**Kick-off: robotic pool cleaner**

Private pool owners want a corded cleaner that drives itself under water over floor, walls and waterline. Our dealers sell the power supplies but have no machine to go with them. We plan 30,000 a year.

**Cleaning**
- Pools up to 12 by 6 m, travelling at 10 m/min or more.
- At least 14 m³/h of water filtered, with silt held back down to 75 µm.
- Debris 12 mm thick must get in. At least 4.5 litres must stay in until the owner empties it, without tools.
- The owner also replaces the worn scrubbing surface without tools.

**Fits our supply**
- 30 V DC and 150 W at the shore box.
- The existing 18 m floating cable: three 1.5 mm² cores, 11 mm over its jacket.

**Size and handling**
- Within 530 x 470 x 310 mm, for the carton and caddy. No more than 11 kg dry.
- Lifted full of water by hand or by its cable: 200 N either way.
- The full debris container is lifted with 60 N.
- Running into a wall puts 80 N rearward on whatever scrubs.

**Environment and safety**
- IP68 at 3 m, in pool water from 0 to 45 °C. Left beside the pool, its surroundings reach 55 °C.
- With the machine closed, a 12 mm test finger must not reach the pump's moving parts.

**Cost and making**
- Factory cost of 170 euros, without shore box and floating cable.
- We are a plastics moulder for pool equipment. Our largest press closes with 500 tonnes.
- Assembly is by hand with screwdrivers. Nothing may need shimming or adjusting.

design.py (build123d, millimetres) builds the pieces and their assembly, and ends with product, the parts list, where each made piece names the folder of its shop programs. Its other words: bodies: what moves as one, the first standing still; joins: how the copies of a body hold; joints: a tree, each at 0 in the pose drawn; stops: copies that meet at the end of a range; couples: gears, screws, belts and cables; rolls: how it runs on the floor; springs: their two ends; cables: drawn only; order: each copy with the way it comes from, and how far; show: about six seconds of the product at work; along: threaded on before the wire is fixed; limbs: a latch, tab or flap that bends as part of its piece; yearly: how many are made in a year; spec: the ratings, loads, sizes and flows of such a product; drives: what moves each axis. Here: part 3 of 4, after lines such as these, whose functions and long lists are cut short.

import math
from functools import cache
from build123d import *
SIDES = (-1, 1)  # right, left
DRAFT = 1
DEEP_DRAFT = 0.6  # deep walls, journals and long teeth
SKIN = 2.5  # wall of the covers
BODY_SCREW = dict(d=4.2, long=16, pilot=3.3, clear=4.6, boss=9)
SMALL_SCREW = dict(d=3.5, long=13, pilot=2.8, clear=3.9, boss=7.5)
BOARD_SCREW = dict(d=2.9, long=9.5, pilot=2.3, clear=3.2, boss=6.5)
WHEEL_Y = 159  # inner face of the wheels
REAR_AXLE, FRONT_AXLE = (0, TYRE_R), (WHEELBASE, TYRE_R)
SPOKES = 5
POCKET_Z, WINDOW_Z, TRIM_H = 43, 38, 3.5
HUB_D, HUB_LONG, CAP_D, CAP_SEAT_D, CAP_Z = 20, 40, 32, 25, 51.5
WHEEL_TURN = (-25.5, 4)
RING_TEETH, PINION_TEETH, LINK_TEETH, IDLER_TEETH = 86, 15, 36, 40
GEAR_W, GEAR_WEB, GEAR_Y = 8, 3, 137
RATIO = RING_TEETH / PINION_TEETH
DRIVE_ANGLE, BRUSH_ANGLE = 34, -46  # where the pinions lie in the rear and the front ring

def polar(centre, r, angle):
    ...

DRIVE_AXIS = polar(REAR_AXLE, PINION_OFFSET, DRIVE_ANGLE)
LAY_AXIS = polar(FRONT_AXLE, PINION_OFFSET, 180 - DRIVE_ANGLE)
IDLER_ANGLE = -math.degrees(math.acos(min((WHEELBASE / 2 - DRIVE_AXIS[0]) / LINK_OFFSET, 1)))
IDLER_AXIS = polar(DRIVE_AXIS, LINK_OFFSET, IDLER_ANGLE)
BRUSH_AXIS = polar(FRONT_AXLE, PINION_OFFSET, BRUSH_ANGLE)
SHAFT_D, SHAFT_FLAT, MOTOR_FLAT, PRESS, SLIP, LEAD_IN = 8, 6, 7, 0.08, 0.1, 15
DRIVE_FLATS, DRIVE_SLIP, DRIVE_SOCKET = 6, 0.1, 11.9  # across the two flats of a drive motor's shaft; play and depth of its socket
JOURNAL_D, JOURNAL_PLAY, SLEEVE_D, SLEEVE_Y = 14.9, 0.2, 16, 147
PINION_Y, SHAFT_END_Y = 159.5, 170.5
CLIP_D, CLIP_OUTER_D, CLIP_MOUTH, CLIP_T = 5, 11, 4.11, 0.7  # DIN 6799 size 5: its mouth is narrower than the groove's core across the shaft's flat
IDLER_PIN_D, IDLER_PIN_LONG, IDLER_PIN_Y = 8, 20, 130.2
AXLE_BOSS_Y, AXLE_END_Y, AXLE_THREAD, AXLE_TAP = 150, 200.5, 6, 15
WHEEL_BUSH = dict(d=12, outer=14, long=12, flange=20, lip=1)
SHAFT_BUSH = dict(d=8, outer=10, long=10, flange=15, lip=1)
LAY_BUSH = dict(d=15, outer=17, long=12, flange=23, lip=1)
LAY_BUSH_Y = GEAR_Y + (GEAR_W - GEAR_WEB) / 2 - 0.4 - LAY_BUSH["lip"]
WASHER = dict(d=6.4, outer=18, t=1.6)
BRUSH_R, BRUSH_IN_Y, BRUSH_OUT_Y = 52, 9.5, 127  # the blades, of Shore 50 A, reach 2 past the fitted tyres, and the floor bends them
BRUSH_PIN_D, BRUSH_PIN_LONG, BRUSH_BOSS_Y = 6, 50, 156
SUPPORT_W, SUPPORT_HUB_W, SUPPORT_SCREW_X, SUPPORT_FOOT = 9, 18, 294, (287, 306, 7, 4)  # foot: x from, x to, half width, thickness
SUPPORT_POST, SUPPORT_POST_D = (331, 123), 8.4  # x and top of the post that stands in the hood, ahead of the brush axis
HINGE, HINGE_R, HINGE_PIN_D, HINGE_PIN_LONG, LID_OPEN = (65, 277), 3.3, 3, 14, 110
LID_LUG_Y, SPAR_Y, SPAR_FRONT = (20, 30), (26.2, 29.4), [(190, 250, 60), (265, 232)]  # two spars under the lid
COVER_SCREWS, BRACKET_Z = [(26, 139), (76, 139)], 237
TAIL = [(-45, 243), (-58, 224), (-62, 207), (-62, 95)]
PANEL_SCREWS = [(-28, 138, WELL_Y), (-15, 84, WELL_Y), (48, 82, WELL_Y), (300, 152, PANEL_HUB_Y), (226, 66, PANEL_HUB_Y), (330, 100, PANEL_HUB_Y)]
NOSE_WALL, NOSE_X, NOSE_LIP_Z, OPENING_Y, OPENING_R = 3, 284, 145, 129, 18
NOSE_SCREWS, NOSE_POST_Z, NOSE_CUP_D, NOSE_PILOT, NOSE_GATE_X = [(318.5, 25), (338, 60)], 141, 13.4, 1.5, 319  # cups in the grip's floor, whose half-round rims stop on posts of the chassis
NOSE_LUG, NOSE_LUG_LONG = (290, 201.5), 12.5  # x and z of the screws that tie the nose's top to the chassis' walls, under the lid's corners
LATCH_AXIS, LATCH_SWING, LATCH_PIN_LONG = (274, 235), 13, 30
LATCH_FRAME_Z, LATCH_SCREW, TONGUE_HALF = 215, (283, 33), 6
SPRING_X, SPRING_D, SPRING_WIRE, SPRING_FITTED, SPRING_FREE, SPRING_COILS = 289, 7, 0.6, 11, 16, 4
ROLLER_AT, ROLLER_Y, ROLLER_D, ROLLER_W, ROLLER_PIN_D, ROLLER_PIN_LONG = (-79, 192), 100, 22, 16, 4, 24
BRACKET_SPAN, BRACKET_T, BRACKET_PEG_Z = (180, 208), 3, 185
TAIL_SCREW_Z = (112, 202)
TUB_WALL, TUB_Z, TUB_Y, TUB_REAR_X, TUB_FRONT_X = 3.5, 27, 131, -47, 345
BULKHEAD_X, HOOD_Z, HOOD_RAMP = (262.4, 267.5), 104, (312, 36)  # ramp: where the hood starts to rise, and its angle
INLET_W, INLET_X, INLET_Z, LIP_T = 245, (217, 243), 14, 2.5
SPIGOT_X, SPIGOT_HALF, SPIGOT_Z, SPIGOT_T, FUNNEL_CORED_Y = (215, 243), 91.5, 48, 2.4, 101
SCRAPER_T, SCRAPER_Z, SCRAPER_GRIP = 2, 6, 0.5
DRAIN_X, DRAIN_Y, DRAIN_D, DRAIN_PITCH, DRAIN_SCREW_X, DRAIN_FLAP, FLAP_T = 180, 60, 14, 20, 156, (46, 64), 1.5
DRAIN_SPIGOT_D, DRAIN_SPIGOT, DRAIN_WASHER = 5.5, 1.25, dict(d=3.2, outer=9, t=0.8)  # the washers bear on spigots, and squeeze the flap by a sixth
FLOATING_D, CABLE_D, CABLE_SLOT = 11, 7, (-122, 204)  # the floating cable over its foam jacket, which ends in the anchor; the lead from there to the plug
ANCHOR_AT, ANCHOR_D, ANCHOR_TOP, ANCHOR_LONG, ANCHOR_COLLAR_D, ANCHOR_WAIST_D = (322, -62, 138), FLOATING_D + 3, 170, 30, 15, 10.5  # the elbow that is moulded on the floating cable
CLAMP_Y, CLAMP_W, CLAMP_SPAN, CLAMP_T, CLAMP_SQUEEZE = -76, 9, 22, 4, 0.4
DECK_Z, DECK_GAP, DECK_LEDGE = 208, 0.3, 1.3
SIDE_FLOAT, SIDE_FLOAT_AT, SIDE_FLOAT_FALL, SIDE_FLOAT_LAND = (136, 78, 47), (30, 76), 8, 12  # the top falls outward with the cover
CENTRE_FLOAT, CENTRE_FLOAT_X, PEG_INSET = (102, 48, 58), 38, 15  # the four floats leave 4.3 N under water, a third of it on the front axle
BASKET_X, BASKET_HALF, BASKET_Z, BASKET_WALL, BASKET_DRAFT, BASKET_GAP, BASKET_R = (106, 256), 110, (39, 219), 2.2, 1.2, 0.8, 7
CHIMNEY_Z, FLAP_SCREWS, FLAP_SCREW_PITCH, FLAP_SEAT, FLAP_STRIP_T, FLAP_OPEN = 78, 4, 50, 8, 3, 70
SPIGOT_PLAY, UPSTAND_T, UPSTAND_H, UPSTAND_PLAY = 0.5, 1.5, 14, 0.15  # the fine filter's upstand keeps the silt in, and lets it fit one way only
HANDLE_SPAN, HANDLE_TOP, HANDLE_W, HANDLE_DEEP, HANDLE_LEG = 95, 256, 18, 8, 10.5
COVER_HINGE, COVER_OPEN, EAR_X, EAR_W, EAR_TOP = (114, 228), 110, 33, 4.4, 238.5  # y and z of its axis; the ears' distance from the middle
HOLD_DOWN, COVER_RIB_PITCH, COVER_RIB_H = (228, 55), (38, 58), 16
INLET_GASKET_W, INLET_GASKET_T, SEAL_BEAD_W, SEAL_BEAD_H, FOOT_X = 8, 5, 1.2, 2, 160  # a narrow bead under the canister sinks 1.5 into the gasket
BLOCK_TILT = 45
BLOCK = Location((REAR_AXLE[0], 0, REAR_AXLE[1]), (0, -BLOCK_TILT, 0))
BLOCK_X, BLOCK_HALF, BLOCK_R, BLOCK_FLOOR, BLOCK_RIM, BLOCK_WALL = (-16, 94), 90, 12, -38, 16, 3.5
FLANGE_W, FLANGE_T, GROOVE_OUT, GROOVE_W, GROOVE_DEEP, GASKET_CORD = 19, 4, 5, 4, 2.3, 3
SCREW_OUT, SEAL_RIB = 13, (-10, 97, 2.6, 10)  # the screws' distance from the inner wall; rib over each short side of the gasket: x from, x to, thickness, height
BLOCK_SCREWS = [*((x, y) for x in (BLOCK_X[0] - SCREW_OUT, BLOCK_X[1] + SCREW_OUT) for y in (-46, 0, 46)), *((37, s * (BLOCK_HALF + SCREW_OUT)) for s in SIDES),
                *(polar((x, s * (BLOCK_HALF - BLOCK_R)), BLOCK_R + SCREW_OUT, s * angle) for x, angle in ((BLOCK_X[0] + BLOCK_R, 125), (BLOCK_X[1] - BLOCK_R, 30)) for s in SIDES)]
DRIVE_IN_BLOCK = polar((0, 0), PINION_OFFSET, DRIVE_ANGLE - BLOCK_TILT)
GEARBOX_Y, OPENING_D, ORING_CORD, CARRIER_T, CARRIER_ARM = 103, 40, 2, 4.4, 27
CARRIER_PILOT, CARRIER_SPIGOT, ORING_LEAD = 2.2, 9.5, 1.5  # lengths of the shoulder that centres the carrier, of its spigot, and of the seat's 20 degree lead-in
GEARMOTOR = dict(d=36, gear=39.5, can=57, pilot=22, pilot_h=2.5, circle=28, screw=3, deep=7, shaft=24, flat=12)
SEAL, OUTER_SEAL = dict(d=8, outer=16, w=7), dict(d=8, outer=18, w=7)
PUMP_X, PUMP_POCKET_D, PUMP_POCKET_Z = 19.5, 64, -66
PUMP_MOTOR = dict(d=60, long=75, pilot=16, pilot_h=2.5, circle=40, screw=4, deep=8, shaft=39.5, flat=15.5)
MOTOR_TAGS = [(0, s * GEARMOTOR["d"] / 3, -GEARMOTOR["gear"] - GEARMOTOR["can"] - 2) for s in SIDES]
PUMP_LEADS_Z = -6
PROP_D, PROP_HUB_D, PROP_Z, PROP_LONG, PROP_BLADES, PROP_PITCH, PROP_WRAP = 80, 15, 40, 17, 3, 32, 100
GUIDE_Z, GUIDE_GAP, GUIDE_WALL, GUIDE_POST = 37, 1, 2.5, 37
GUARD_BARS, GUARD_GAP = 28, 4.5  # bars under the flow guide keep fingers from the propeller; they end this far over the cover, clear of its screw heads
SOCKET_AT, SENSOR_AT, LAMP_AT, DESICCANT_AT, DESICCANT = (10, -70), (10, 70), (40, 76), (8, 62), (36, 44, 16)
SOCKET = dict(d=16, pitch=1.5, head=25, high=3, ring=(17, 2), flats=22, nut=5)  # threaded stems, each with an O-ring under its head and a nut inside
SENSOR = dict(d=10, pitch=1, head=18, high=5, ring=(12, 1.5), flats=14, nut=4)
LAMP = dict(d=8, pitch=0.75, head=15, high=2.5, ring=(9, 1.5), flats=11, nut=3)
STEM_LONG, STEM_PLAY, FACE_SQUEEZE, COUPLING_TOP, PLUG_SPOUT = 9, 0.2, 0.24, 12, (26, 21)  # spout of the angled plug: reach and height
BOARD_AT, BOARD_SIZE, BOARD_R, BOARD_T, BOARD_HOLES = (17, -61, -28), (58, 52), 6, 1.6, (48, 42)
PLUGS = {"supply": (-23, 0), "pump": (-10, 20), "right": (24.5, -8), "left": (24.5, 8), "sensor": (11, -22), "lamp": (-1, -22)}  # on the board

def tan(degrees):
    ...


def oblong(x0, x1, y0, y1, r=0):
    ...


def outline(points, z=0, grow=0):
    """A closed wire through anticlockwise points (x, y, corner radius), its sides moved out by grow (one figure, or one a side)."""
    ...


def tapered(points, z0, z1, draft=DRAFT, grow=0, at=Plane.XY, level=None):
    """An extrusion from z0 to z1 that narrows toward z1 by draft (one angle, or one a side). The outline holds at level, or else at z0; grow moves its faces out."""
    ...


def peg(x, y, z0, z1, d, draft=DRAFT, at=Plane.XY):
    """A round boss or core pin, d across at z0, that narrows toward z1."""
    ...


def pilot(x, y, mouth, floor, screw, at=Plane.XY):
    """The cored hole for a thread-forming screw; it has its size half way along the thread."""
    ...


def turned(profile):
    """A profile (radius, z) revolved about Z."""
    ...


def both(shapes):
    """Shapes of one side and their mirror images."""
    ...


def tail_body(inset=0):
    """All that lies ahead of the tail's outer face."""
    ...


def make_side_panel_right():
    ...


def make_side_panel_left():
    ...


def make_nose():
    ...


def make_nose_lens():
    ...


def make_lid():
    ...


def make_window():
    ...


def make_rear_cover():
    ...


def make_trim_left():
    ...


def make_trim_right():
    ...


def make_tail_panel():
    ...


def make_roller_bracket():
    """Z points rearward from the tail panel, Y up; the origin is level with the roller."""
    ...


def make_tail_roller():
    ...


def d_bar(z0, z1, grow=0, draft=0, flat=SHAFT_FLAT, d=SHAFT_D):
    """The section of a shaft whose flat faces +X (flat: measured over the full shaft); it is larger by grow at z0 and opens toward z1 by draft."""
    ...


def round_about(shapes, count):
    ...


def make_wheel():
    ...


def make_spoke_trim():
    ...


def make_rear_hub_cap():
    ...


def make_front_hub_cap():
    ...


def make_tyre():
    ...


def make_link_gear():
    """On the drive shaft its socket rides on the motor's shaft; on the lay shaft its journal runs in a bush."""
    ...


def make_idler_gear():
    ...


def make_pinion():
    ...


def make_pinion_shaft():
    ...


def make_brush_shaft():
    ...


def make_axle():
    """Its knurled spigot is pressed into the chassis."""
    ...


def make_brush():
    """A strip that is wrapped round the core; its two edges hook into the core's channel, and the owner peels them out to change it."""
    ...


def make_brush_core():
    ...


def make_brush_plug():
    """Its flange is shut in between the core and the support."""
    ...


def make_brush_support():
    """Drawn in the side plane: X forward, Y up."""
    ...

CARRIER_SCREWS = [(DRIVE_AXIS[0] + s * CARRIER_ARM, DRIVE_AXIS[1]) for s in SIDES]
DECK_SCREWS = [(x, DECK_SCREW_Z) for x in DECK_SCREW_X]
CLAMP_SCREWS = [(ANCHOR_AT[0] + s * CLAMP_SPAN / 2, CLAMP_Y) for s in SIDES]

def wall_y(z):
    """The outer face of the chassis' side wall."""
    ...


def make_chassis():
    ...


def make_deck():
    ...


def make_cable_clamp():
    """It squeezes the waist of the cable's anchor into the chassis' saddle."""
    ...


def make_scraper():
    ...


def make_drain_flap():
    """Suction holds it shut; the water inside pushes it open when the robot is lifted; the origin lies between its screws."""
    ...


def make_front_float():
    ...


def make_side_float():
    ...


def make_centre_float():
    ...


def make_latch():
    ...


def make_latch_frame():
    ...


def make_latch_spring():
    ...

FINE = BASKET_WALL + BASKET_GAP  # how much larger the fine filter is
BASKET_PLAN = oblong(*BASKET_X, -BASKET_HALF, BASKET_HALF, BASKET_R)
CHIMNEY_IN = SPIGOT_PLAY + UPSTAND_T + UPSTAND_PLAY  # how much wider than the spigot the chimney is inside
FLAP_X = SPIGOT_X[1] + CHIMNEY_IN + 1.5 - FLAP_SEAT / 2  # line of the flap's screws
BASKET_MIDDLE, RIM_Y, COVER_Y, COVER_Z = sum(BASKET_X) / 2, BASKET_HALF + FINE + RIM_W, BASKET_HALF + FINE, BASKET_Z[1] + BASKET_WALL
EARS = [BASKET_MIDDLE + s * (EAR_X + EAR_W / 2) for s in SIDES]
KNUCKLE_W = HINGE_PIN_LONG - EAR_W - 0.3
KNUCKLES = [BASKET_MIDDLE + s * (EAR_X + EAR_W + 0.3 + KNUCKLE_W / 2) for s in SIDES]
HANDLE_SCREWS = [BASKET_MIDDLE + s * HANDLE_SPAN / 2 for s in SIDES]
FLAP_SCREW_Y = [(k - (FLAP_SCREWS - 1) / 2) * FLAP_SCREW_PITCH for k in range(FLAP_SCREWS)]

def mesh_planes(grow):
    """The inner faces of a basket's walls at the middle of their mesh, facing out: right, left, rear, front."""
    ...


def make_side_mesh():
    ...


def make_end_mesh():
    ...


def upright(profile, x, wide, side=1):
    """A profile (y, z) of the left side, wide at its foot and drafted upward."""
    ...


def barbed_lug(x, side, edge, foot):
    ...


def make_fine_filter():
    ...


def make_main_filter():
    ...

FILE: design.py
def make_canister_cover():
    (y, z), (along, athwart), seat, inner, r = COVER_HINGE, COVER_RIB_PITCH, COVER_Z, -BASKET_WALL - 0.4, HINGE_R + 0.1
    knuckle = [(y - r - 1, seat), (COVER_Y, seat), (y + r + 0.1, seat + 1.5), (y + r, z + r, r - 0.3), (y - r, z + r, r - 0.3)]
    x0, x1, half = BASKET_X[0] - inner + 1, BASKET_X[1] + inner - 1, BASKET_HALF + inner - 1
    with BuildPart() as cover:
        add(tapered(BASKET_PLAN, seat, seat + BASKET_WALL, 3, FINE))
        add(tapered(BASKET_PLAN, seat, seat - 4, 4, inner) - tapered(BASKET_PLAN, seat + 1, seat - 5, -2, inner - 1.8, level=seat))
        add([tapered(oblong(x - 0.8, x + 0.8, -half, half), seat, seat - COVER_RIB_H, (6, DEEP_DRAFT, 6, DEEP_DRAFT)) for x in (BASKET_MIDDLE + k * along for k in (-1, 0, 1))])  # ribs against the suction and the handle's pull
        add(both([tapered(oblong(x0, x1, athwart - 0.8, athwart + 0.8), seat, seat - COVER_RIB_H, (DEEP_DRAFT, 4, DEEP_DRAFT, 4))]))
        add([barbed_lug(BASKET_MIDDLE, -1, COVER_Y - 0.12, seat + 1), *(upright(knuckle, x, KNUCKLE_W) for x in KNUCKLES)])
        add([tapered(oblong(x - EAR_W / 2 - 0.3, x + EAR_W / 2 + 0.3, y - 4.5, y), seat, seat + BASKET_WALL, 0) for x in EARS], mode=Mode.SUBTRACT)
        add([*(peg(y, z, x - KNUCKLE_W / 2, x + KNUCKLE_W / 2, HINGE_PIN_D - PRESS, 0, Plane.YZ) for x in KNUCKLES), *(peg(x, 0, seat, seat + BASKET_WALL, BODY_SCREW["clear"], 0) for x in HANDLE_SCREWS)], mode=Mode.SUBTRACT)
    return cover.part


def make_canister_handle():
    """A bridge of I section, drawn in the side plane: X forward, Y up."""
    (rear, front), foot, under, leg = HANDLE_SCREWS, COVER_Z + BASKET_WALL, HANDLE_TOP - HANDLE_DEEP, HANDLE_LEG / 2
    bridge = [(rear - leg, foot), (rear + leg, foot), (rear + leg + 1, under, 6), (front - leg - 1, under, 6), (front - leg, foot), (front + leg, foot), (front + leg - 1, HANDLE_TOP, 13), (rear - leg + 1, HANDLE_TOP, 13)]
    bosses = tapered(oblong(rear - HANDLE_LEG, front + HANDLE_LEG, foot, foot + BODY_SCREW["long"] + 2), 0, BODY_SCREW["d"], 2)
    with BuildPart() as handle:
        add(tapered(bridge, 0, HANDLE_W / 2, DEEP_DRAFT))
        add(tapered(bridge, HANDLE_W / 2, BASKET_WALL / 2, DRAFT, -BASKET_WALL) - bosses, mode=Mode.SUBTRACT)
        mirror(about=Plane.XY)
        add([pilot(x, 0, -foot, -foot - BODY_SCREW["long"], BODY_SCREW, Plane.XZ) for x in HANDLE_SCREWS], mode=Mode.SUBTRACT)
    return handle.part


def make_inlet_gasket():
    """Self-adhesive closed-cell EPDM foam round the spigot, ASTM D1056 grade 2A0: 15 kPa at most at a quarter's squeeze."""
    hole = (SPIGOT_X[1] - SPIGOT_X[0] + 2 * SPIGOT_PLAY, 2 * (SPIGOT_HALF + SPIGOT_PLAY))
    with BuildPart() as gasket:
        with BuildSketch():
            RectangleRounded(*(v + 2 * INLET_GASKET_W for v in hole), 4.5 + INLET_GASKET_W)
            RectangleRounded(*hole, 4.5, mode=Mode.SUBTRACT)
        extrude(amount=INLET_GASKET_T)
    return gasket.part


def flap_sheet(x0, x1, thick):
    with BuildPart() as sheet:
        with BuildSketch():
            with Locations(((x0 + x1) / 2, 0)):
                RectangleRounded(x1 - x0, 2 * (SPIGOT_HALF + CHIMNEY_IN + 1.5), 2)
            with Locations(*((0, y) for y in FLAP_SCREW_Y)):
                Circle(SMALL_SCREW["clear"] / 2, mode=Mode.SUBTRACT)
        extrude(amount=thick)
    return sheet.part


def make_inlet_flap():
    """The non-return flap; the origin lies on the line of its screws."""
    return flap_sheet(SPIGOT_X[0] - CHIMNEY_IN - BASKET_WALL - FLAP_X, 4.8, FLAP_T)


def make_flap_strip():
    """Its screws clamp the flap to the frame."""
    return flap_sheet(-FLAP_SEAT / 2, FLAP_SEAT / 2, FLAP_STRIP_T)


# ---------------------------------------------------------------- the sealed motor block, in its own frame

BLOCK_PLAN = oblong(*BLOCK_X, -BLOCK_HALF, BLOCK_HALF, BLOCK_R)
COVER_TOP = BLOCK_RIM + BLOCK_WALL
LUGS = [polar(DRIVE_IN_BLOCK, CARRIER_ARM, s * 90 - BLOCK_TILT) for s in SIDES]  # the carriers' screws
BOARD_SCREWS = [(BOARD_AT[0] + a * BOARD_HOLES[0] / 2, BOARD_AT[1] + b * BOARD_HOLES[1] / 2) for a in SIDES for b in SIDES]
PUMP_SCREWS = [polar((PUMP_X, 0), PUMP_MOTOR["circle"] / 2, 90 * k) for k in range(4)]
GUIDE_SCREWS = [(PUMP_X + a * GUIDE_POST, b * GUIDE_POST) for a in SIDES for b in SIDES]
PUMP_SEAL_Z = [COVER_TOP + 0.5 + k * SEAL["w"] for k in range(2)]
ORING_SEAT = (OPENING_D + 1.6 * ORING_CORD, CARRIER_PILOT + 1.4 * ORING_CORD)  # bore and depth: 20% squeeze


def block_shell(grow, top):
    return tapered(BLOCK_PLAN, top, BLOCK_FLOOR - grow, DRAFT, grow, level=BLOCK_RIM)

def gusset(x, y):
    """It ties a screw's boss to the housing's wall."""
    inside = Vector(min(max(x, BLOCK_X[0] + BLOCK_R), BLOCK_X[1] - BLOCK_R), min(max(y, BLOCK_R - BLOCK_HALF), BLOCK_HALF - BLOCK_R))
    return tapered(oblong(BLOCK_R + 1, BLOCK_R + SCREW_OUT, -1.3, 1.3), BLOCK_RIM - FLANGE_T + 1, 2, at=Plane(inside, x_dir=Vector(x, y) - inside, z_dir=(0, 0, 1)))


def make_block_housing():
    side, under, end, edge = Plane.XZ, BLOCK_RIM - FLANGE_T, BLOCK_HALF - BLOCK_R + 2, BLOCK_HALF + FLANGE_W + 1
    rise = (edge - BLOCK_HALF + 20) * tan(DEEP_DRAFT)
    with BuildPart() as housing:
        add(tapered(BLOCK_PLAN, BLOCK_RIM, under, 2, FLANGE_W))
        add(both([tapered([(BLOCK_HALF - 20, under), (edge, under - 1), (edge, under + rise)], -50, 130, 0, at=Plane.YZ)]), mode=Mode.SUBTRACT)  # draft for the slides
        add([block_shell(BLOCK_WALL, BLOCK_RIM - 1), peg(PUMP_X, 0, BLOCK_FLOOR - 1, PUMP_POCKET_Z - BLOCK_WALL, PUMP_POCKET_D + 2 * BLOCK_WALL - 0.4)])
        snout = [peg(*DRIVE_IN_BLOCK, end, GEARBOX_Y, OPENING_D + 8, DEEP_DRAFT, side), *(peg(*lug, end, GEARBOX_Y, SMALL_SCREW["boss"], DEEP_DRAFT, side) for lug in LUGS)]
        add(both(snout) + [part for x, y in BLOCK_SCREWS for part in (peg(x, y, under + 1, 1, BODY_SCREW["boss"]), gusset(x, y))])
        groove = tapered(BLOCK_PLAN, BLOCK_RIM + 1, BLOCK_RIM - GROOVE_DEEP, 2, GROOVE_OUT + GROOVE_W / 2) - tapered(BLOCK_PLAN, BLOCK_RIM + 2, BLOCK_RIM - 4, -2, GROOVE_OUT - GROOVE_W / 2, level=BLOCK_RIM)
        add([block_shell(0, BLOCK_RIM + 1), peg(PUMP_X, 0, BLOCK_FLOOR + 1, PUMP_POCKET_Z, PUMP_POCKET_D), groove], mode=Mode.SUBTRACT)
        x, y = DESICCANT_AT
        clips = [tapered(oblong(x + s * DESICCANT[0] / 2 - 0.9 + 0.8 * s, x + s * DESICCANT[0] / 2 + 0.9 + 0.8 * s, y - 12, y + 8), BLOCK_FLOOR - 1, BLOCK_FLOOR + 12, level=BLOCK_FLOOR + 12) for s in SIDES]
        add(clips + [peg(x, y, BLOCK_FLOOR - 1, BOARD_AT[2], BOARD_SCREW["boss"]) for x, y in BOARD_SCREWS])
        bore, deep = ORING_SEAT
        opening = [peg(*DRIVE_IN_BLOCK, GEARBOX_Y, GEARBOX_Y - ORING_LEAD, bore + 2 * ORING_LEAD * tan(20), 20, side), peg(*DRIVE_IN_BLOCK, GEARBOX_Y - ORING_LEAD, GEARBOX_Y - deep, bore, 0, side),
                   peg(*DRIVE_IN_BLOCK, GEARBOX_Y - deep, end, OPENING_D + 0.1, DEEP_DRAFT, side)]
        holes = both(opening + [pilot(*lug, GEARBOX_Y, GEARBOX_Y - 10, SMALL_SCREW, side) for lug in LUGS])
        holes += [pilot(x, y, BLOCK_RIM, 0, BODY_SCREW) for x, y in BLOCK_SCREWS] + [pilot(x, y, BOARD_AT[2], BLOCK_FLOOR, BOARD_SCREW) for x, y in BOARD_SCREWS]
        add(holes + [peg(*LAMP_AT, BLOCK_FLOOR, BLOCK_FLOOR - BLOCK_WALL, LAMP["d"] + STEM_PLAY, 0)], mode=Mode.SUBTRACT)
    return housing.part


def make_block_cover():
    seal, guard, spigot = SEAL["outer"] / 2, OUTER_SEAL["outer"] / 2, PUMP_MOTOR["pilot"] / 2 + 0.05
    (low, high), top = PUMP_SEAL_Z, PUMP_SEAL_Z[1] + SEAL["w"] + 0.5
    with BuildPart() as cover:
        add(tapered(BLOCK_PLAN, BLOCK_RIM, COVER_TOP, DEEP_DRAFT, FLANGE_W))
        add(tapered(BLOCK_PLAN, BLOCK_RIM, BLOCK_RIM - 3, 3, -0.3) - tapered(BLOCK_PLAN, BLOCK_RIM + 1, BLOCK_RIM - 4, -3, -2.3, level=BLOCK_RIM))  # register
        (x0, x1, thick, tall), line = SEAL_RIB, BLOCK_HALF + GROOVE_OUT
        ribs = [tapered(oblong(x - 1.2, x + 1.2, -line, line), COVER_TOP, COVER_TOP + 6) for x in (68, 88)]
        ribs += both([tapered(oblong(BLOCK_X[0] + 4, 88, 49, 51.4), COVER_TOP, COVER_TOP + 5), tapered(oblong(x0, x1, line - thick / 2, line + thick / 2), COVER_TOP, COVER_TOP + tall)])
        add([*ribs, peg(PUMP_X, 0, COVER_TOP, top, 2 * guard + 6), *(peg(x, y, COVER_TOP, GUIDE_Z, SMALL_SCREW["boss"] + 0.6) for x, y in GUIDE_SCREWS)])
        bore = turned([(0, BLOCK_RIM), (spigot + 0.4, BLOCK_RIM), (spigot, BLOCK_RIM + 0.4), (spigot, low - 1.3), (seal - 2, low - 1.3), (seal - 2, low), (seal, low), (seal, high - 0.5), (seal + 0.3, high),
                       (guard, high), (guard, top - 0.5), (guard + 0.3, top), (0, top)])
        through = [(p, BODY_SCREW["clear"]) for p in BLOCK_SCREWS] + [(p, 4.3) for p in PUMP_SCREWS] + [(SOCKET_AT, SOCKET["d"] + STEM_PLAY), (SENSOR_AT, SENSOR["d"] + STEM_PLAY)]
        add([bore.moved(Location((PUMP_X, 0, 0))), *(peg(*p, BLOCK_RIM, COVER_TOP, d, 0) for p, d in through), *(pilot(x, y, GUIDE_Z, COVER_TOP + 2, SMALL_SCREW) for x, y in GUIDE_SCREWS)], mode=Mode.SUBTRACT)
    return cover.part


def make_motor_carrier():
    """Z points outward from the gearbox's face, X toward the two screws of the chassis."""
    arm, seal, top, reach = CARRIER_ARM, SEAL["outer"] / 2, CARRIER_T + SEAL["w"] + 0.5, wall_y(DRIVE_AXIS[1]) - TUB_WALL - GEARBOX_Y - 0.05
    with BuildPart() as carrier:
        add([peg(0, 0, 0, CARRIER_T, OPENING_D + 7, 2), *round_about([tapered(oblong(-arm - 5, arm + 5, -5, 5, 4.5), 0, CARRIER_T, 2)], 4)[:2]])
        can, r, shoulder = GEARMOTOR["d"] / 2, OPENING_D / 2, ORING_SEAT[0] / 2 - 0.05
        add(turned([(can + 0.25, 0), (can + 0.35, -CARRIER_SPIGOT), (r - 0.6, -CARRIER_SPIGOT), (r - 0.07, 1 - CARRIER_SPIGOT), (r, -CARRIER_PILOT), (shoulder, -CARRIER_PILOT), (shoulder, 0)]))
        add([peg(0, 0, CARRIER_T, top, 2 * seal + 5.4), *(peg(s * arm, 0, CARRIER_T, reach, SMALL_SCREW["boss"] + 0.6) for s in SIDES)])
        spigot = GEARMOTOR["pilot"] / 2 + 0.05
        holes = [turned([(0, 0), (spigot + 0.3, 0), (spigot, 0.3), (spigot, 2.6), (seal - 2, 2.6), (seal - 2, CARRIER_T), (seal, CARRIER_T), (seal, top - 0.5), (seal + 0.3, top), (0, top)])]
        for s in SIDES:
            holes += [pilot(s * arm, 0, reach, CARRIER_T + 5, SMALL_SCREW), peg(s * arm, 0, 0, CARRIER_T + 3, SMALL_SCREW["boss"] - 3), peg(0, s * arm, 0, CARRIER_T, SMALL_SCREW["clear"], 0), peg(*polar((0, 0), s * GEARMOTOR["circle"] / 2, 45), 0, CARRIER_T, 3.2, 0)]
        add(holes, mode=Mode.SUBTRACT)
    return carrier.part


def blade_section(share, corners):
    """A radial section of the first blade, share of the way from its leading edge; corners are radii and heights over the blade's middle."""
    return Wire.make_polygon([(*polar((0, 0), r, -PROP_WRAP * share), blade_z(share) + dz) for r, dz in corners])


def blade_z(share):
    return 3 + PROP_PITCH * PROP_WRAP / 360 * share


def make_propeller():
    """Left-handed blades, each on a drafted root: it turns anticlockwise, seen from the outlet. The flat of the shaft drives it, and the screw only holds it on."""
    hub, sections = PROP_HUB_D / 2, []
    for share in (k / 6 for k in range(7)):
        half, z = 0.6 + 0.8 * math.sin(math.pi * share), blade_z(share)
        sections.append(blade_section(share, [(hub - 1.5, 1 - z), (hub + 0.1, 1 - z), (hub + 0.2 + z * tan(DRAFT), -half), (PROP_D / 2, -half), (PROP_D / 2, half), (hub - 1.5, half)]))
    with BuildPart() as propeller:
        add(turned([(0, 0), (hub - 0.3, 0), (hub, 2.5), (hub - 0.3, PROP_LONG), (0, PROP_LONG)]))
        add(round_about([Solid.make_loft(sections)], PROP_BLADES))
        add([d_bar(PROP_LONG - 1.4, 0, 0.04, 0.7, MOTOR_FLAT), peg(0, 0, 0, 0.5, SHAFT_D + 1.2, 45), peg(0, 0, 0, PROP_LONG, 4.3, 0)], mode=Mode.SUBTRACT)
    return propeller.part


def before_tail(gap):
    """In the block's frame: all that lies gap or more inside the tail panel."""
    return tail_body(SKIN + gap).moved(BLOCK.inverse())


def make_flow_guide():
    r, top = PROP_D / 2 + GUIDE_GAP + 0.1, 135
    lean = (top - GUIDE_Z - 3) * tan(DEEP_DRAFT)
    with BuildPart() as guide:
        add(turned([(0, GUIDE_Z), (r + 5.5, GUIDE_Z), (r + 5.4, GUIDE_Z + GUIDE_WALL), (r + GUIDE_WALL + 0.5, GUIDE_Z + GUIDE_WALL), (r + GUIDE_WALL, GUIDE_Z + 4), (r + GUIDE_WALL - lean, top), (0, top)]).moved(Location((PUMP_X, 0, 0))))
        with BuildSketch(Plane.XY.offset(GUIDE_Z)):
            with Locations((PUMP_X, 0)):
                with PolarLocations(GUIDE_POST * math.sqrt(2) - 3, 4, 45):
                    SlotOverall(15, 9)
        extrude(amount=GUIDE_WALL)
        add(before_tail(0.4), mode=Mode.INTERSECT)
        bell = turned([(0, GUIDE_Z), (r + 2.5, GUIDE_Z), (r + 0.8, GUIDE_Z + 1.2), (r, GUIDE_Z + 3.5), (r - lean, top), (0, top)])
        add([bell.moved(Location((PUMP_X, 0, 0))), *(peg(x, y, GUIDE_Z, GUIDE_Z + GUIDE_WALL, SMALL_SCREW["clear"], 0) for x, y in GUIDE_SCREWS)], mode=Mode.SUBTRACT)
        bar = tapered(oblong(r + 1.5, r + 5.3, -1.2, 1.2), GUIDE_Z + 1.5, COVER_TOP + GUARD_GAP, DEEP_DRAFT)
        add([b.moved(Location((PUMP_X, 0, 0))) for b in round_about([bar], GUARD_BARS)])  # finger guard round the intake
    return guide.part


def make_control_board():
    with BuildPart() as board:
        with BuildSketch():
            RectangleRounded(*BOARD_SIZE, BOARD_R)
            with GridLocations(*BOARD_HOLES, 2, 2):
                Circle(BOARD_SCREW["clear"] / 2, mode=Mode.SUBTRACT)
        extrude(amount=BOARD_T)
    return board.part


# ---------------------------------------------------------------- bought parts


def motor_can(size, long):
    """A brushed motor with its pilot, tapped face and rear bearing; the face lies on z = 0."""
    r = size["d"] / 2
    with BuildPart() as motor:
        add(turned([(0, -long - 2), (r / 3, -long - 2), (r / 3, -long), (r - 1, -long), (r, 1 - long), (r, -0.4), (r - 0.4, 0), (size["pilot"] / 2, 0), (size["pilot"] / 2, size["pilot_h"]), (SHAFT_D / 2 + 0.05, size["pilot_h"]), (SHAFT_D / 2 + 0.05, -10), (0, -10)]))
        with PolarLocations(size["circle"] / 2, 4, 45):
            Cylinder(size["screw"] / 2, 2 * size["deep"], mode=Mode.SUBTRACT)
    return motor.part


def motor_shaft(size, flats, tap=0):
    """flats: where their faces lie along X."""
    end, r = size["shaft"], SHAFT_D / 2
    with BuildPart() as shaft:
        add(turned([(0, -9.9), (r, -9.9), (r, end - 0.4), (r - 0.4, end), (0, end)]))
        with Locations(*((x + math.copysign(r, x), 0, end - size["flat"] / 2) for x in flats)):
            Box(SHAFT_D, SHAFT_D, size["flat"], mode=Mode.SUBTRACT)
        if tap:
            with Locations((0, 0, end)):
                Hole(size["screw"] / 2, tap)
    return shaft.part


def make_drive_motor():
    with BuildPart() as motor:
        add(motor_can(GEARMOTOR, GEARMOTOR["gear"] + GEARMOTOR["can"]))
        add(turned([p[:2] for p in oblong(GEARMOTOR["d"] / 2 - 0.5, GEARMOTOR["d"], -GEARMOTOR["gear"] - 1, -GEARMOTOR["gear"])]), mode=Mode.SUBTRACT)  # joint of gearbox and motor
        with Locations(*MOTOR_TAGS):
            Box(3.2, 0.5, 5)
    return motor.part


def make_drive_motor_shaft():
    return motor_shaft(GEARMOTOR, [s * DRIVE_FLATS / 2 for s in SIDES])


def make_pump_motor():
    with BuildPart() as motor:
        add(motor_can(PUMP_MOTOR, PUMP_MOTOR["long"]))
        with Locations(Location((0, 0, PUMP_LEADS_Z - BLOCK_RIM), (0, 0, -135))):
            with Locations((PUMP_MOTOR["d"] / 2, 0, 0)):
                Box(3, 8, 6)  # grommet of the leads
    return motor.part


def make_pump_motor_shaft():
    return motor_shaft(PUMP_MOTOR, [MOTOR_FLAT - SHAFT_D / 2], 12)


def shaft_seal(size):
    """DIN 3760 type A; its open side, at +Z, faces the water."""
    r, out, w = size["d"] / 2, size["outer"] / 2, size["w"]
    return turned([(out - 0.3, 0), (out, 0.6), (out, w), (out - 1.1, w), (out - 1.1, 2), (r + 2, 2), (r + 2, w - 0.5), (r + 1.2, w - 0.5), (r, 5), (r + 1, 2), (r + 1, 0)])


def o_ring(bore, cord):
    with BuildPart() as ring:
        Torus((bore + cord) / 2, cord / 2)
    return ring.part


def make_housing_gasket():
    """An O-ring, as it lies in the housing's groove."""
    with BuildPart() as gasket:
        with BuildSketch(Plane.XZ):
            with Locations((BLOCK_X[1] + GROOVE_OUT, 0)):
                Circle(GASKET_CORD / 2)
        sweep(path=outline(BLOCK_PLAN, 0, GROOVE_OUT))
    return gasket.part


def nut(size):
    with BuildPart() as hexagon:
        with BuildSketch():
            RegularPolygon(size["flats"] / 2, 6, major_radius=False)
            Circle(size["d"] / 2, mode=Mode.SUBTRACT)
        extrude(amount=-size["nut"])
    return hexagon.part


def ring_deep(size):
    return (1 - FACE_SQUEEZE) * size["ring"][1]


def sealed_stem(size, top):
    """A threaded stem under a head with the groove for its O-ring; top is the profile over the head."""
    (bore, cord), r, deep = size["ring"], size["d"] / 2, ring_deep(size)
    groove = [(bore / 2, 0), (bore / 2, deep), (bore / 2 + 1.35 * cord, deep), (bore / 2 + 1.35 * cord, 0)]
    return turned([(0, -STEM_LONG), (r - 0.6, -STEM_LONG), (r, 0.6 - STEM_LONG), (r, 0), *groove, (size["head"] / 2, 0), (size["head"] / 2, size["high"]), *top])


def make_cable_socket():
    """A keyed three-pole panel socket, for the plug of the floating cable."""
    r = SOCKET["d"] / 2
    with BuildPart() as socket:
        add(sealed_stem(SOCKET, [(r, SOCKET["high"]), (r, COUPLING_TOP - 0.5), (r - 0.5, COUPLING_TOP), (0, COUPLING_TOP)]))
        with Locations((0, 0, COUPLING_TOP)):
            with PolarLocations(3, 3):
                Hole(0.9, 7)
            with Locations((-5.5, 0)):
                Hole(0.8, 5)  # key
    return socket.part


def make_cable_plug():
    """Moulded on the floating cable at a right angle; its ring screws onto the socket. The pins are left out."""
    (reach, level), r, mouth = PLUG_SPOUT, SOCKET["d"] / 2, SOCKET["high"] + 1
    with BuildPart() as angled:
        add(turned([(r, mouth), (r + 2.5, mouth), (r + 2.5, COUPLING_TOP + 2), (r - 0.5, COUPLING_TOP + 2), (r - 0.5, level + 4), (r - 2.5, level + 6), (0, level + 6), (0, COUPLING_TOP), (r, COUPLING_TOP)]))
        add(peg(0, level, 0, reach, CABLE_D + 4, 2, Plane.YZ))
    return angled.part


def make_cable_anchor():
    """An elbow that is moulded on the floating cable: a waist for the clamp, and a bend sleeve that rises into the grip."""
    collar, waist, middle, high = ANCHOR_COLLAR_D / 2, ANCHOR_WAIST_D / 2, ANCHOR_AT[1] - CLAMP_Y, ANCHOR_TOP - ANCHOR_AT[2]
    inner, outer, cable, jacket = middle - CLAMP_W / 2 - 0.2, middle + CLAMP_W / 2 + 0.2, CABLE_D / 2, FLOATING_D / 2
    barrel = [(0, -collar), (collar - 2, -collar), (collar, 2 - collar), (collar, inner), (waist, inner), (waist, outer), (collar, outer), (collar, outer + 4), (cable + 2, outer + 4), (cable + 1, ANCHOR_LONG), (0, ANCHOR_LONG)]
    with BuildPart() as anchor:
        add(Plane.XZ * turned(barrel))
        add(turned([(0, 0), (ANCHOR_D / 2, 0), (ANCHOR_D / 2, high / 2), (jacket + 0.8, high - 3), (jacket, high - 3), (jacket, high), (0, high)]))
    return anchor.part


def make_pressure_sensor():
    high = SENSOR["high"]
    return sealed_stem(SENSOR, [(1.5, high), (1.5, high - 2), (0, high - 2)])


def make_canister_lamp():
    r, high = LAMP["d"] / 2, LAMP["high"]
    return sealed_stem(LAMP, [(r - 1, high + 0.5), (r - 2, high + 2.5), (0, high + 3.3)])


def make_desiccant():
    with BuildPart() as bag:
        Box(*DESICCANT, align=(Align.CENTER, Align.CENTER, Align.MIN))
        fillet(bag.edges(), 5)
    return bag.part


def flanged_bush(size):
    """The flange lies on z = 0, the sleeve runs down."""
    r, out, low = size["d"] / 2 + 0.03, size["outer"] / 2, size["lip"] - size["long"]
    return turned([(r, low), (out - 0.3, low), (out, low + 0.8), (out, 0), (size["flange"] / 2, 0), (size["flange"] / 2, size["lip"]), (r + 0.3, size["lip"]), (r, size["lip"] - 0.3)])


def make_wheel_bush():
    return flanged_bush(WHEEL_BUSH)


def make_shaft_bush():
    return flanged_bush(SHAFT_BUSH)


def make_lay_bush():
    return flanged_bush(LAY_BUSH)


def washer(d, outer, t):
    return turned([p[:2] for p in oblong(d / 2, outer / 2, 0, t)])


def make_axle_washer():
    return washer(**WASHER)


def make_drain_washer():
    return washer(**DRAIN_WASHER)


def make_e_clip():
    """DIN 6799, for a groove of 5."""
    with BuildPart() as clip:
        with BuildSketch():
            Circle(CLIP_OUTER_D / 2)
            Circle(CLIP_D / 2, mode=Mode.SUBTRACT)
            with Locations((CLIP_D, 0)):
                Rectangle(2 * CLIP_D, CLIP_MOUTH, mode=Mode.SUBTRACT)
        extrude(amount=CLIP_T)
    return clip.part


def steel_pin(d, long):
    r, c = d / 2, d / 10
    return turned([(0, 0), (r - c, 0), (r, c), (r, long - c), (r - c, long), (0, long)])


def pan_screw(d, long, head, high, point=0.12):
    r = d / 2
    with BuildPart() as screw:
        add(turned([(0, -long), (r - min(point, 0.4) * d, -long), (r, point * d - long), (r, 0), (head / 2, 0), (head / 2, 0.5 * high), (0.33 * head, high), (0, high)]))
        with Locations((0, 0, high)):
            with PolarLocations(0, 2, angular_range=180):
                Box(0.5 * head, 0.12 * head, 1.1 * high, mode=Mode.SUBTRACT)
    return screw.part


def tapping_screw(size):
    return pan_screw(size["d"], size["long"], 1.9 * size["d"], 0.83 * size["d"], 0.8)


# ---------------------------------------------------------------- assembly


def on_side(side, axis, y, turn=0):
    """The place of a piece whose Z points outward on that side, at axis (x, z), turned from forward toward up."""
    return Location((axis[0], side * y, axis[1]), (-90 * side, 0, -side * turn))


def up(x, y, z, turn=0):
    return Location((x, y, z), (0, 0, turn))


def down(x, y, z):
    return Location((x, y, z), (180, 0, 0))


def rearward(x, y, z):
    return Location(Plane((x, y, z), x_dir=(0, -1, 0), z_dir=(-1, 0, 0)))


def in_block(x, y, z):
    return tuple(round(v, 2) for v in (BLOCK * Location((x, y, z))).position)


def meshing(turn, teeth, way, mate):
    """How a gear of mate teeth stands that meshes, in the direction way, with one that stands at turn."""
    return way + 180 + ((way - turn) * teeth + 180) / mate


def in_ring(turn, way):
    return way + (turn - way) * RATIO


DRIVE_TURN = in_ring(WHEEL_TURN[0], DRIVE_ANGLE)
IDLER_TURN = meshing(DRIVE_TURN, LINK_TEETH, IDLER_ANGLE, IDLER_TEETH)
LAY_TURN = meshing(IDLER_TURN, IDLER_TEETH, -IDLER_ANGLE, LINK_TEETH)
FRONT_TURN = WHEEL_TURN[1] + math.remainder(180 - DRIVE_ANGLE + (LAY_TURN - 180 + DRIVE_ANGLE) / RATIO - WHEEL_TURN[1], 360 / RING_TEETH)
BRUSH_TURN = math.remainder(in_ring(FRONT_TURN, BRUSH_ANGLE) + 90, 360 / PINION_TEETH) - 90
WHEELS = [(s, axis, turn) for s in SIDES for axis, turn in ((REAR_AXLE, WHEEL_TURN[0]), (FRONT_AXLE, FRONT_TURN))]
LINKS = [(s, axis, turn) for s in SIDES for axis, turn in ((DRIVE_AXIS, DRIVE_TURN), (LAY_AXIS, LAY_TURN))]
BRUSHES = [(s, BRUSH_AXIS, BRUSH_TURN) for s in SIDES]
DRIVE_MOTORS = {s: on_side(s, DRIVE_AXIS, GEARBOX_Y, 45 + 45 * s) for s in SIDES}

if __name__ == "__main__":
    wheel, tyre, spoke_trim, wheel_bush, axle, axle_washer = make_wheel(), make_tyre(), make_spoke_trim(), make_wheel_bush(), make_axle(), make_axle_washer()
    rear_cap, front_cap, link_gear, idler, pinion, pinion_shaft, e_clip = make_rear_hub_cap(), make_front_hub_cap(), make_link_gear(), make_idler_gear(), make_pinion(), make_pinion_shaft(), make_e_clip()
    brush, brush_core, brush_plug, brush_shaft = make_brush(), make_brush_core(), make_brush_plug(), make_brush_shaft()
    shaft_bush, lay_bush, idler_pin = make_shaft_bush(), make_lay_bush(), steel_pin(IDLER_PIN_D, IDLER_PIN_LONG)
    carrier, drive_motor, drive_motor_shaft, seal, carrier_ring = make_motor_carrier(), make_drive_motor(), make_drive_motor_shaft(), shaft_seal(SEAL), o_ring(OPENING_D, ORING_CORD)
    bracket, roller, drain_flap, side_mesh, end_mesh = make_roller_bracket(), make_tail_roller(), make_drain_flap(), make_side_mesh(), make_end_mesh()
    body_screw, small_screw, board_screw = tapping_screw(BODY_SCREW), tapping_screw(SMALL_SCREW), tapping_screw(BOARD_SCREW)
    m3_screw, m4_screw, m6_screw = pan_screw(3, 10, 5.6, 2.4), pan_screw(4, 10, 8, 3.1), pan_screw(AXLE_THREAD, 12, 12, 4.6)
    hinge_pin, roller_pin = steel_pin(HINGE_PIN_D, HINGE_PIN_LONG), steel_pin(ROLLER_PIN_D, ROLLER_PIN_LONG)
    side_float, drain_washer, here = make_side_float(), make_drain_washer(), Location()
    assembly = Compound(children=[
        here * make_chassis(),  # Chassis-1
        here * make_side_panel_right(),  # Right side panel-1
        here * make_side_panel_left(),  # Left side panel-1
        *[on_side(s, (x, z), y) * body_screw for s in SIDES for x, z, y in PANEL_SCREWS],  # Panel screw
        here * make_nose(),  # Nose-1
        here * make_nose_lens(),  # Nose lens-1
        up(*ANCHOR_AT) * make_cable_anchor(),  # Cable anchor-1
        up(ANCHOR_AT[0], CLAMP_Y, ANCHOR_AT[2]) * make_cable_clamp(),  # Cable clamp-1
        *[up(x, y, ANCHOR_AT[2] + CLAMP_T) * body_screw for x, y in CLAMP_SCREWS],  # Clamp screw
        *[up(x, s * y, NOSE_POST_Z + NOSE_WALL) * body_screw for s in SIDES for x, y in NOSE_SCREWS],  # Nose screw
        *[on_side(s, NOSE_LUG, wall_y(NOSE_LUG[1]) + 0.03) * small_screw for s in SIDES],  # Nose lug screw
        here * make_front_float(),  # Front float-1
        here * make_deck(),  # Deck-1
        *[on_side(s, at, wall_y(at[1]) + 0.03) * small_screw for s in SIDES for at in DECK_SCREWS],  # Deck screw
        *[up(SIDE_FLOAT_AT[0], s * SIDE_FLOAT_AT[1], DECK_Z + SKIN, 90 - 90 * s) * side_float for s in SIDES],  # Side float
        up(CENTRE_FLOAT_X, 0, DECK_Z + SKIN) * make_centre_float(),  # Centre float-1
        here * make_rear_cover(),  # Rear cover-1
        here * make_trim_right(),  # Right trim-1
        here * make_trim_left(),  # Left trim-1
        *[down(x, s * y, BRACKET_Z - TUB_WALL) * small_screw for s in SIDES for x, y in COVER_SCREWS],  # Cover screw
        here * make_lid(),  # Lid-1
        here * make_window(),  # Window-1
        *[on_side(s, HINGE, LID_LUG_Y[0]) * hinge_pin for s in SIDES],  # Hinge pin
        here * make_latch(),  # Latch button-1
        here * make_latch_frame(),  # Latch frame-1
        up(SPRING_X, 0, LATCH_FRAME_Z + SKIN) * make_latch_spring(),  # Latch spring-1
        on_side(1, LATCH_AXIS, -LATCH_PIN_LONG / 2) * steel_pin(HINGE_PIN_D, LATCH_PIN_LONG),  # Latch pin-1
        *[down(LATCH_SCREW[0], s * LATCH_SCREW[1], LATCH_FRAME_Z) * small_screw for s in SIDES],  # Latch screw
        here * make_tail_panel(),  # Tail panel-1
        *[rearward(TAIL[-1][0], s * ROLLER_Y, ROLLER_AT[1]) * bracket for s in SIDES],  # Roller bracket
        *[rearward(TAIL[-1][0] - out, s * ROLLER_Y, z) * body_screw for z, out in zip(TAIL_SCREW_Z, (0, BRACKET_T)) for s in SIDES],  # Tail screw
        *[on_side(s, ROLLER_AT, ROLLER_Y) * roller for s in SIDES],  # Tail roller
        *[on_side(s, ROLLER_AT, ROLLER_Y - ROLLER_PIN_LONG / 2) * roller_pin for s in SIDES],  # Roller pin
        Location(Plane((INLET_X[0] - LIP_T - SCRAPER_T + SCRAPER_GRIP / 2, 0, (TUB_Z + SCRAPER_Z) / 2), x_dir=(0, 1, 0), z_dir=(1, 0, 0))) * make_scraper(),  # Scraper-1
        *[up(DRAIN_SCREW_X, s * DRAIN_Y, TUB_Z - FLAP_T) * drain_flap for s in SIDES],  # Drain flap
        *[down(DRAIN_SCREW_X, s * DRAIN_Y + k * DRAIN_PITCH, TUB_Z - DRAIN_SPIGOT) * drain_washer for s in SIDES for k in SIDES],  # Drain washer
        *[down(DRAIN_SCREW_X, s * DRAIN_Y + k * DRAIN_PITCH, TUB_Z - DRAIN_SPIGOT - DRAIN_WASHER["t"]) * board_screw for s in SIDES for k in SIDES],  # Drain screw
        *[on_side(s, axis, AXLE_BOSS_Y) * axle for s, axis, _ in WHEELS],  # Axle
        *[on_side(s, axis, WHEEL_Y, turn) * wheel for s, axis, turn in WHEELS],  # Wheel
        *[on_side(s, axis, WHEEL_Y, turn) * tyre for s, axis, turn in WHEELS],  # Tyre
        *[on_side(s, axis, WHEEL_Y, turn) * up(0, 0, POCKET_Z, 360 * k / SPOKES) * spoke_trim for s, axis, turn in WHEELS for k in range(SPOKES)],  # Spoke trim
        *[on_side(s, axis, WHEEL_Y) * end * wheel_bush for s, axis, _ in WHEELS for end in (down(0, 0, 0), up(0, 0, HUB_LONG))],  # Wheel bush
        *[on_side(s, axis, AXLE_END_Y) * axle_washer for s, axis, _ in WHEELS],  # Axle washer
        *[on_side(s, axis, AXLE_END_Y + WASHER["t"]) * m6_screw for s, axis, _ in WHEELS],  # Axle screw
        *[on_side(s, REAR_AXLE, WHEEL_Y + CAP_Z, WHEEL_TURN[0]) * rear_cap for s in SIDES],  # Rear hub cap
        *[on_side(s, FRONT_AXLE, WHEEL_Y + CAP_Z, FRONT_TURN) * front_cap for s in SIDES],  # Front hub cap
        *[on_side(s, axis, GEAR_Y, turn) * link_gear for s, axis, turn in LINKS],  # Link gear
        *[on_side(s, IDLER_AXIS, GEAR_Y, IDLER_TURN) * idler for s in SIDES],  # Idler gear
        *[on_side(s, IDLER_AXIS, IDLER_PIN_Y) * idler_pin for s in SIDES],  # Idler pin
        *[on_side(s, LAY_AXIS, LAY_BUSH_Y) * lay_bush for s in SIDES],  # Lay bush
        *[on_side(s, axis, SLEEVE_Y) * down(0, 0, 0) * shaft_bush for s, axis, _ in LINKS],  # Pinion bush
        *[on_side(s, axis, SHAFT_END_Y, turn) * pinion_shaft for s, axis, turn in LINKS],  # Pinion shaft
        *[on_side(s, axis, PINION_Y, turn) * pinion for s, axis, turn in LINKS + BRUSHES],  # Pinion
        *[on_side(s, axis, PINION_Y + GEAR_W, turn) * e_clip for s, axis, turn in LINKS + BRUSHES],  # Pinion clip
        *[on_side(s, axis, SHAFT_END_Y, turn) * brush_shaft for s, axis, turn in BRUSHES],  # Brush shaft
        *[on_side(s, axis, BRUSH_BOSS_Y) * shaft_bush for s, axis, _ in BRUSHES],  # Brush bush
        *[on_side(s, axis, BRUSH_IN_Y, turn) * brush for s, axis, turn in BRUSHES],  # Brush
        *[on_side(s, axis, BRUSH_IN_Y, turn) * brush_core for s, axis, turn in BRUSHES],  # Brush core
        *[on_side(s, axis, BRUSH_IN_Y) * brush_plug for s, axis, _ in BRUSHES],  # Brush plug
        Location(Plane.XZ) * make_brush_support(),  # Brush support-1
        on_side(1, BRUSH_AXIS, -BRUSH_PIN_LONG / 2) * steel_pin(BRUSH_PIN_D, BRUSH_PIN_LONG),  # Brush pin-1
        *[at * body_screw for at in (down(SUPPORT_SCREW_X, 0, HOOD_Z - SUPPORT_FOOT[3]), up(SUPPORT_POST[0], 0, SUPPORT_POST[1] + TUB_WALL))],  # Support screw
        BLOCK * make_block_housing(),  # Block housing-1
        BLOCK * make_block_cover(),  # Block cover-1
        BLOCK * up(0, 0, BLOCK_RIM - GROOVE_DEEP / 2) * make_housing_gasket(),  # Housing gasket-1
        *[BLOCK * up(x, y, COVER_TOP) * body_screw for x, y in BLOCK_SCREWS],  # Block screw
        *[on_side(s, DRIVE_AXIS, GEARBOX_Y) * carrier for s in SIDES],  # Motor carrier
        *[DRIVE_MOTORS[s] * drive_motor for s in SIDES],  # Drive motor
        *[on_side(s, DRIVE_AXIS, GEARBOX_Y, DRIVE_TURN) * drive_motor_shaft for s in SIDES],  # Drive motor shaft
        *[on_side(s, DRIVE_AXIS, GEARBOX_Y) * up(*polar((0, 0), k * GEARMOTOR["circle"] / 2, 45), CARRIER_T) * m3_screw for s in SIDES for k in SIDES],  # Gearbox screw
        *[on_side(s, DRIVE_AXIS, GEARBOX_Y - (CARRIER_PILOT + ORING_SEAT[1]) / 2) * carrier_ring for s in SIDES],  # Carrier O-ring
        *[on_side(s, DRIVE_AXIS, GEARBOX_Y + CARRIER_T) * seal for s in SIDES],  # Drive shaft seal
        *[on_side(s, DRIVE_AXIS, GEARBOX_Y) * up(0, k * CARRIER_ARM, CARRIER_T) * small_screw for s in SIDES for k in SIDES],  # Carrier screw
        *[on_side(s, axis, wall_y(axis[1]) + 0.03) * small_screw for s in SIDES for axis in CARRIER_SCREWS],  # Mount screw
        BLOCK * up(PUMP_X, 0, BLOCK_RIM, 45) * make_pump_motor(),  # Pump motor-1
        BLOCK * up(PUMP_X, 0, BLOCK_RIM) * make_pump_motor_shaft(),  # Pump motor shaft-1

        *[BLOCK * up(x, y, COVER_TOP) * m4_screw for x, y in PUMP_SCREWS],  # Pump screw
        BLOCK * up(PUMP_X, 0, PUMP_SEAL_Z[0]) * seal,  # Inner pump seal-1
        BLOCK * up(PUMP_X, 0, PUMP_SEAL_Z[1]) * shaft_seal(OUTER_SEAL),  # Outer pump seal-1
        BLOCK * up(PUMP_X, 0, PROP_Z) * make_propeller(),  # Propeller-1
        BLOCK * up(PUMP_X, 0, PROP_Z + PROP_LONG) * m4_screw,  # Propeller screw-1
        BLOCK * make_flow_guide(),  # Flow guide-1
        *[BLOCK * up(x, y, GUIDE_Z + GUIDE_WALL) * small_screw for x, y in GUIDE_SCREWS],  # Guide screw
        BLOCK * up(*SOCKET_AT, COVER_TOP) * make_cable_socket(),  # Cable socket-1
        BLOCK * up(*SOCKET_AT, COVER_TOP + ring_deep(SOCKET) / 2) * o_ring(*SOCKET["ring"]),  # Socket O-ring-1
        BLOCK * up(*SOCKET_AT, BLOCK_RIM) * nut(SOCKET),  # Socket nut-1
        BLOCK * up(*SOCKET_AT, COVER_TOP) * make_cable_plug(),  # Cable plug-1
        BLOCK * up(*SENSOR_AT, COVER_TOP) * make_pressure_sensor(),  # Pressure sensor-1
        BLOCK * up(*SENSOR_AT, COVER_TOP + ring_deep(SENSOR) / 2) * o_ring(*SENSOR["ring"]),  # Sensor O-ring-1
        BLOCK * up(*SENSOR_AT, BLOCK_RIM) * nut(SENSOR),  # Sensor nut-1
        BLOCK * down(*LAMP_AT, BLOCK_FLOOR - BLOCK_WALL) * make_canister_lamp(),  # Canister lamp-1
        BLOCK * up(*LAMP_AT, BLOCK_FLOOR - BLOCK_WALL - ring_deep(LAMP) / 2) * o_ring(*LAMP["ring"]),  # Lamp O-ring-1
        BLOCK * down(*LAMP_AT, BLOCK_FLOOR) * nut(LAMP),  # Lamp nut-1
        BLOCK * up(*DESICCANT_AT, BLOCK_FLOOR) * make_desiccant(),  # Desiccant-1
        BLOCK * up(*BOARD_AT) * make_control_board(),  # Control board-1
        *[BLOCK * up(x, y, BOARD_AT[2] + BOARD_T) * board_screw for x, y in BOARD_SCREWS],  # Board screw
        up(sum(SPIGOT_X) / 2, 0, TUB_Z + TUB_WALL) * make_inlet_gasket(),  # Inlet gasket-1
        here * make_main_filter(),  # Main filter frame-1
        *[Location(plane) * side_mesh for plane in mesh_planes(0)[:2]],  # Main side mesh
        *[Location(plane) * end_mesh for plane in mesh_planes(0)[2:]],  # Main end mesh
        here * make_fine_filter(),  # Fine filter frame-1
        *[Location(plane) * side_mesh for plane in mesh_planes(FINE)[:2]],  # Fine side mesh
        *[Location(plane) * end_mesh for plane in mesh_planes(FINE)[2:]],  # Fine end mesh
        up(FLAP_X, 0, CHIMNEY_Z) * make_inlet_flap(),  # Inlet flap-1
        up(FLAP_X, 0, CHIMNEY_Z + FLAP_T) * make_flap_strip(),  # Flap strip-1
        *[up(FLAP_X, y, CHIMNEY_Z + FLAP_T + FLAP_STRIP_T) * small_screw for y in FLAP_SCREW_Y],  # Flap screw
        here * make_canister_cover(),  # Canister cover-1
        *[Location(Plane((BASKET_MIDDLE + s * EAR_X, *COVER_HINGE), z_dir=(s, 0, 0))) * hinge_pin for s in SIDES],  # Cover pin
        Location(Plane.XZ) * make_canister_handle(),  # Canister handle-1
        *[down(x, 0, COVER_Z) * body_screw for x in HANDLE_SCREWS],  # Handle screw
    ])


# ---------------------------------------------------------------- the product

NAVY, BLACK, SILVER, GREY, WHITE, STEEL = "#22365c plastic", "#1c1c1e plastic", "#b9bbbd paint", "#8e9194 plastic", "#e8e6df plastic", "stainless steel"
NAME = {-1: "right", 1: "left"}
UP, DOWN, AFT, PUMP_WAY = [0, 0, 1], [0, 0, -1], [-1, 0, 0], [-math.sin(math.radians(BLOCK_TILT)), 0, math.cos(math.radians(BLOCK_TILT))]
GEARMOTOR_NM, GEARMOTOR_RPM, MESH_EFFICIENCY, PUMP_NM, PUMP_RPM = 1.5, 110, 0.85, 0.25, 2800
RUNNING_NM, LIMITED_NM = 0.6, 0.8  # of a drive motor; the board limits its current to what the plastic hubs bear
GEARMOTOR_NAME = f"planetary gear motor 36 mm, 24 V, {GEARMOTOR_RPM} rpm, {GEARMOTOR_NM} N m, 51:1, EMI suppressed, two ball bearings, stainless shaft 8 x 24 with two flats"
PUMP_NAME = f"brushed DC motor 60 mm, 30 V, 73 W, {PUMP_RPM} rpm, {PUMP_NM} N m, two ball bearings, EMI suppressed, 110 C thermal cut-out, stainless shaft"
SOCKET_NAME, CABLE_NAME = "sealed panel socket M16 x 1.5, front mount, 3 poles, 60 V, 10 A, IP68, with nut", f"floating cable 3 x 1.5 mm2, {FLOATING_D} mm over its foam jacket, with moulded-on anchor, {CABLE_D} mm lead and angled IP68 plug, 60 V, 10 A"
SENSOR_NAME, LAMP_NAME = "sealed pressure and temperature sensor, 2 bar absolute, 3.3 V, I2C, M10 x 1 with nut", "sealed LED indicator, blue, 3.3 V 10 mA, IP68, M8 x 0.75 with nut"


def made(folder, material, finish, **more):
    return {"folder": folder, "material": material, "finish": finish, **more}


def bought(name, material="stainless steel 316", finish=STEEL, **more):
    return {"bought": name, "material": material, "finish": finish, **more}


def tapping(size):
    return bought(f"TAPPING {size['d']}x{size['long']}")


def lip_seal(size):
    return bought(f"rotary shaft seal {size['d']} x {size['outer']} x {size['w']}, type A, NBR, stainless spring", "rubber NBR", "black rubber", grams=3)


def sealing_screw(d, pitch, grams):
    return bought(f"self-sealing pan head screw M{d} x 10, A4, O-ring under the head, locking patch", grams=grams, threads=[thread(True, d, pitch, 0, -10)])


def pin(standard, d, long):
    return bought(f"grooved pin {standard} {d} x {long}, A4", grams=round(0.0063 * d ** 2 * long, 1))


def thread(male, d, pitch, z0, z1, at=(0, 0)):
    return {"male": male, "d": d, "pitch": pitch, "from": [*at, z0], "to": [*at, z1]}


def stem_thread(size):
    return thread(True, size["d"], size["pitch"], 0, -STEM_LONG)


def nut_thread(size):
    return thread(False, size["d"], size["pitch"], 0, -size["nut"])


def rubber_ring(bore, cord):
    return bought(f"ORING {bore}x{cord}", "rubber NBR", "black rubber")


def plain_bush(size, grams):
    return bought("flanged plain bush {d} x {outer} x {long}, flange {flange}, plastic".format(**size), "acetal (POM)", WHITE, grams=grams)


def face_threads(size, pitch):
    return [thread(False, size["screw"], pitch, 0, -size["deep"], polar((0, 0), size["circle"] / 2, 45 + 90 * k)) for k in range(4)]


def copies(piece, count, first=1):
    return [f"{piece}-{k}" for k in range(first, first + count)]


def put(names, way=None, travel=40, **more):
    return {"put": [names] if isinstance(names, str) else names, **({"from": list(way), "travel": travel} if way else {}), **more}


def group(name, *steps):
    return {"group": name, "steps": list(steps)}


def hinge(name, axis, y, on="frame", **more):
    return {"name": name, "type": "hinge", "on": on, "moves": name, "at": [axis[0], y, axis[1]], "axis": [0, 1, 0], **more}


def against(way):
    return [-v for v in way]


def lead(d, finish, *points):
    """A lead inside the motor block, through points (x, y, z, direction) of the block's frame."""
    return {"d": d, "finish": finish, "through": [["frame", in_block(*p[:3]), list(Vector(p[3]).normalized().rotate(Axis.Y, -BLOCK_TILT))] for p in points]}


def plug(name, dx=0, dy=0):
    """Where a core leaves the board, at a pin beside the middle of its plug."""
    return (BOARD_AT[0] + PLUGS[name][0] + dx, BOARD_AT[1] + PLUGS[name][1] + dy, BOARD_AT[2] + BOARD_T + 0.5, UP)


def tag(side, k):
    """Where a core reaches a drive motor's tag."""
    return (*(round(v, 1) for v in (BLOCK.inverse() * DRIVE_MOTORS[side] * Location(MOTOR_TAGS[k])).position), DOWN)


bodies = {"frame": ["Chassis-1"], "propeller": ["Pump motor shaft-1", "Propeller-1", "Propeller screw-1"], "latch": ["Latch button-1"],
          "lid": ["Lid-1", "Window-1", "Latch frame-1", "Latch pin-1", "Latch spring-1", *copies("Latch screw", 2), *copies("Hinge pin", 2)],
          "canister": ["Main filter frame-1", "Fine filter frame-1", "Inlet flap-1", "Flap strip-1", *copies("Flap screw", FLAP_SCREWS), *(c for stage in ("Main", "Fine") for wall in ("side", "end") for c in copies(f"{stage} {wall} mesh", 2))],
          "canister cover": ["Canister cover-1", "Canister handle-1", *copies("Handle screw", 2), *copies("Cover pin", 2)]}
CANISTER_OUT = {"latch": LATCH_SWING, "lid": LID_OPEN, "canister": 200}
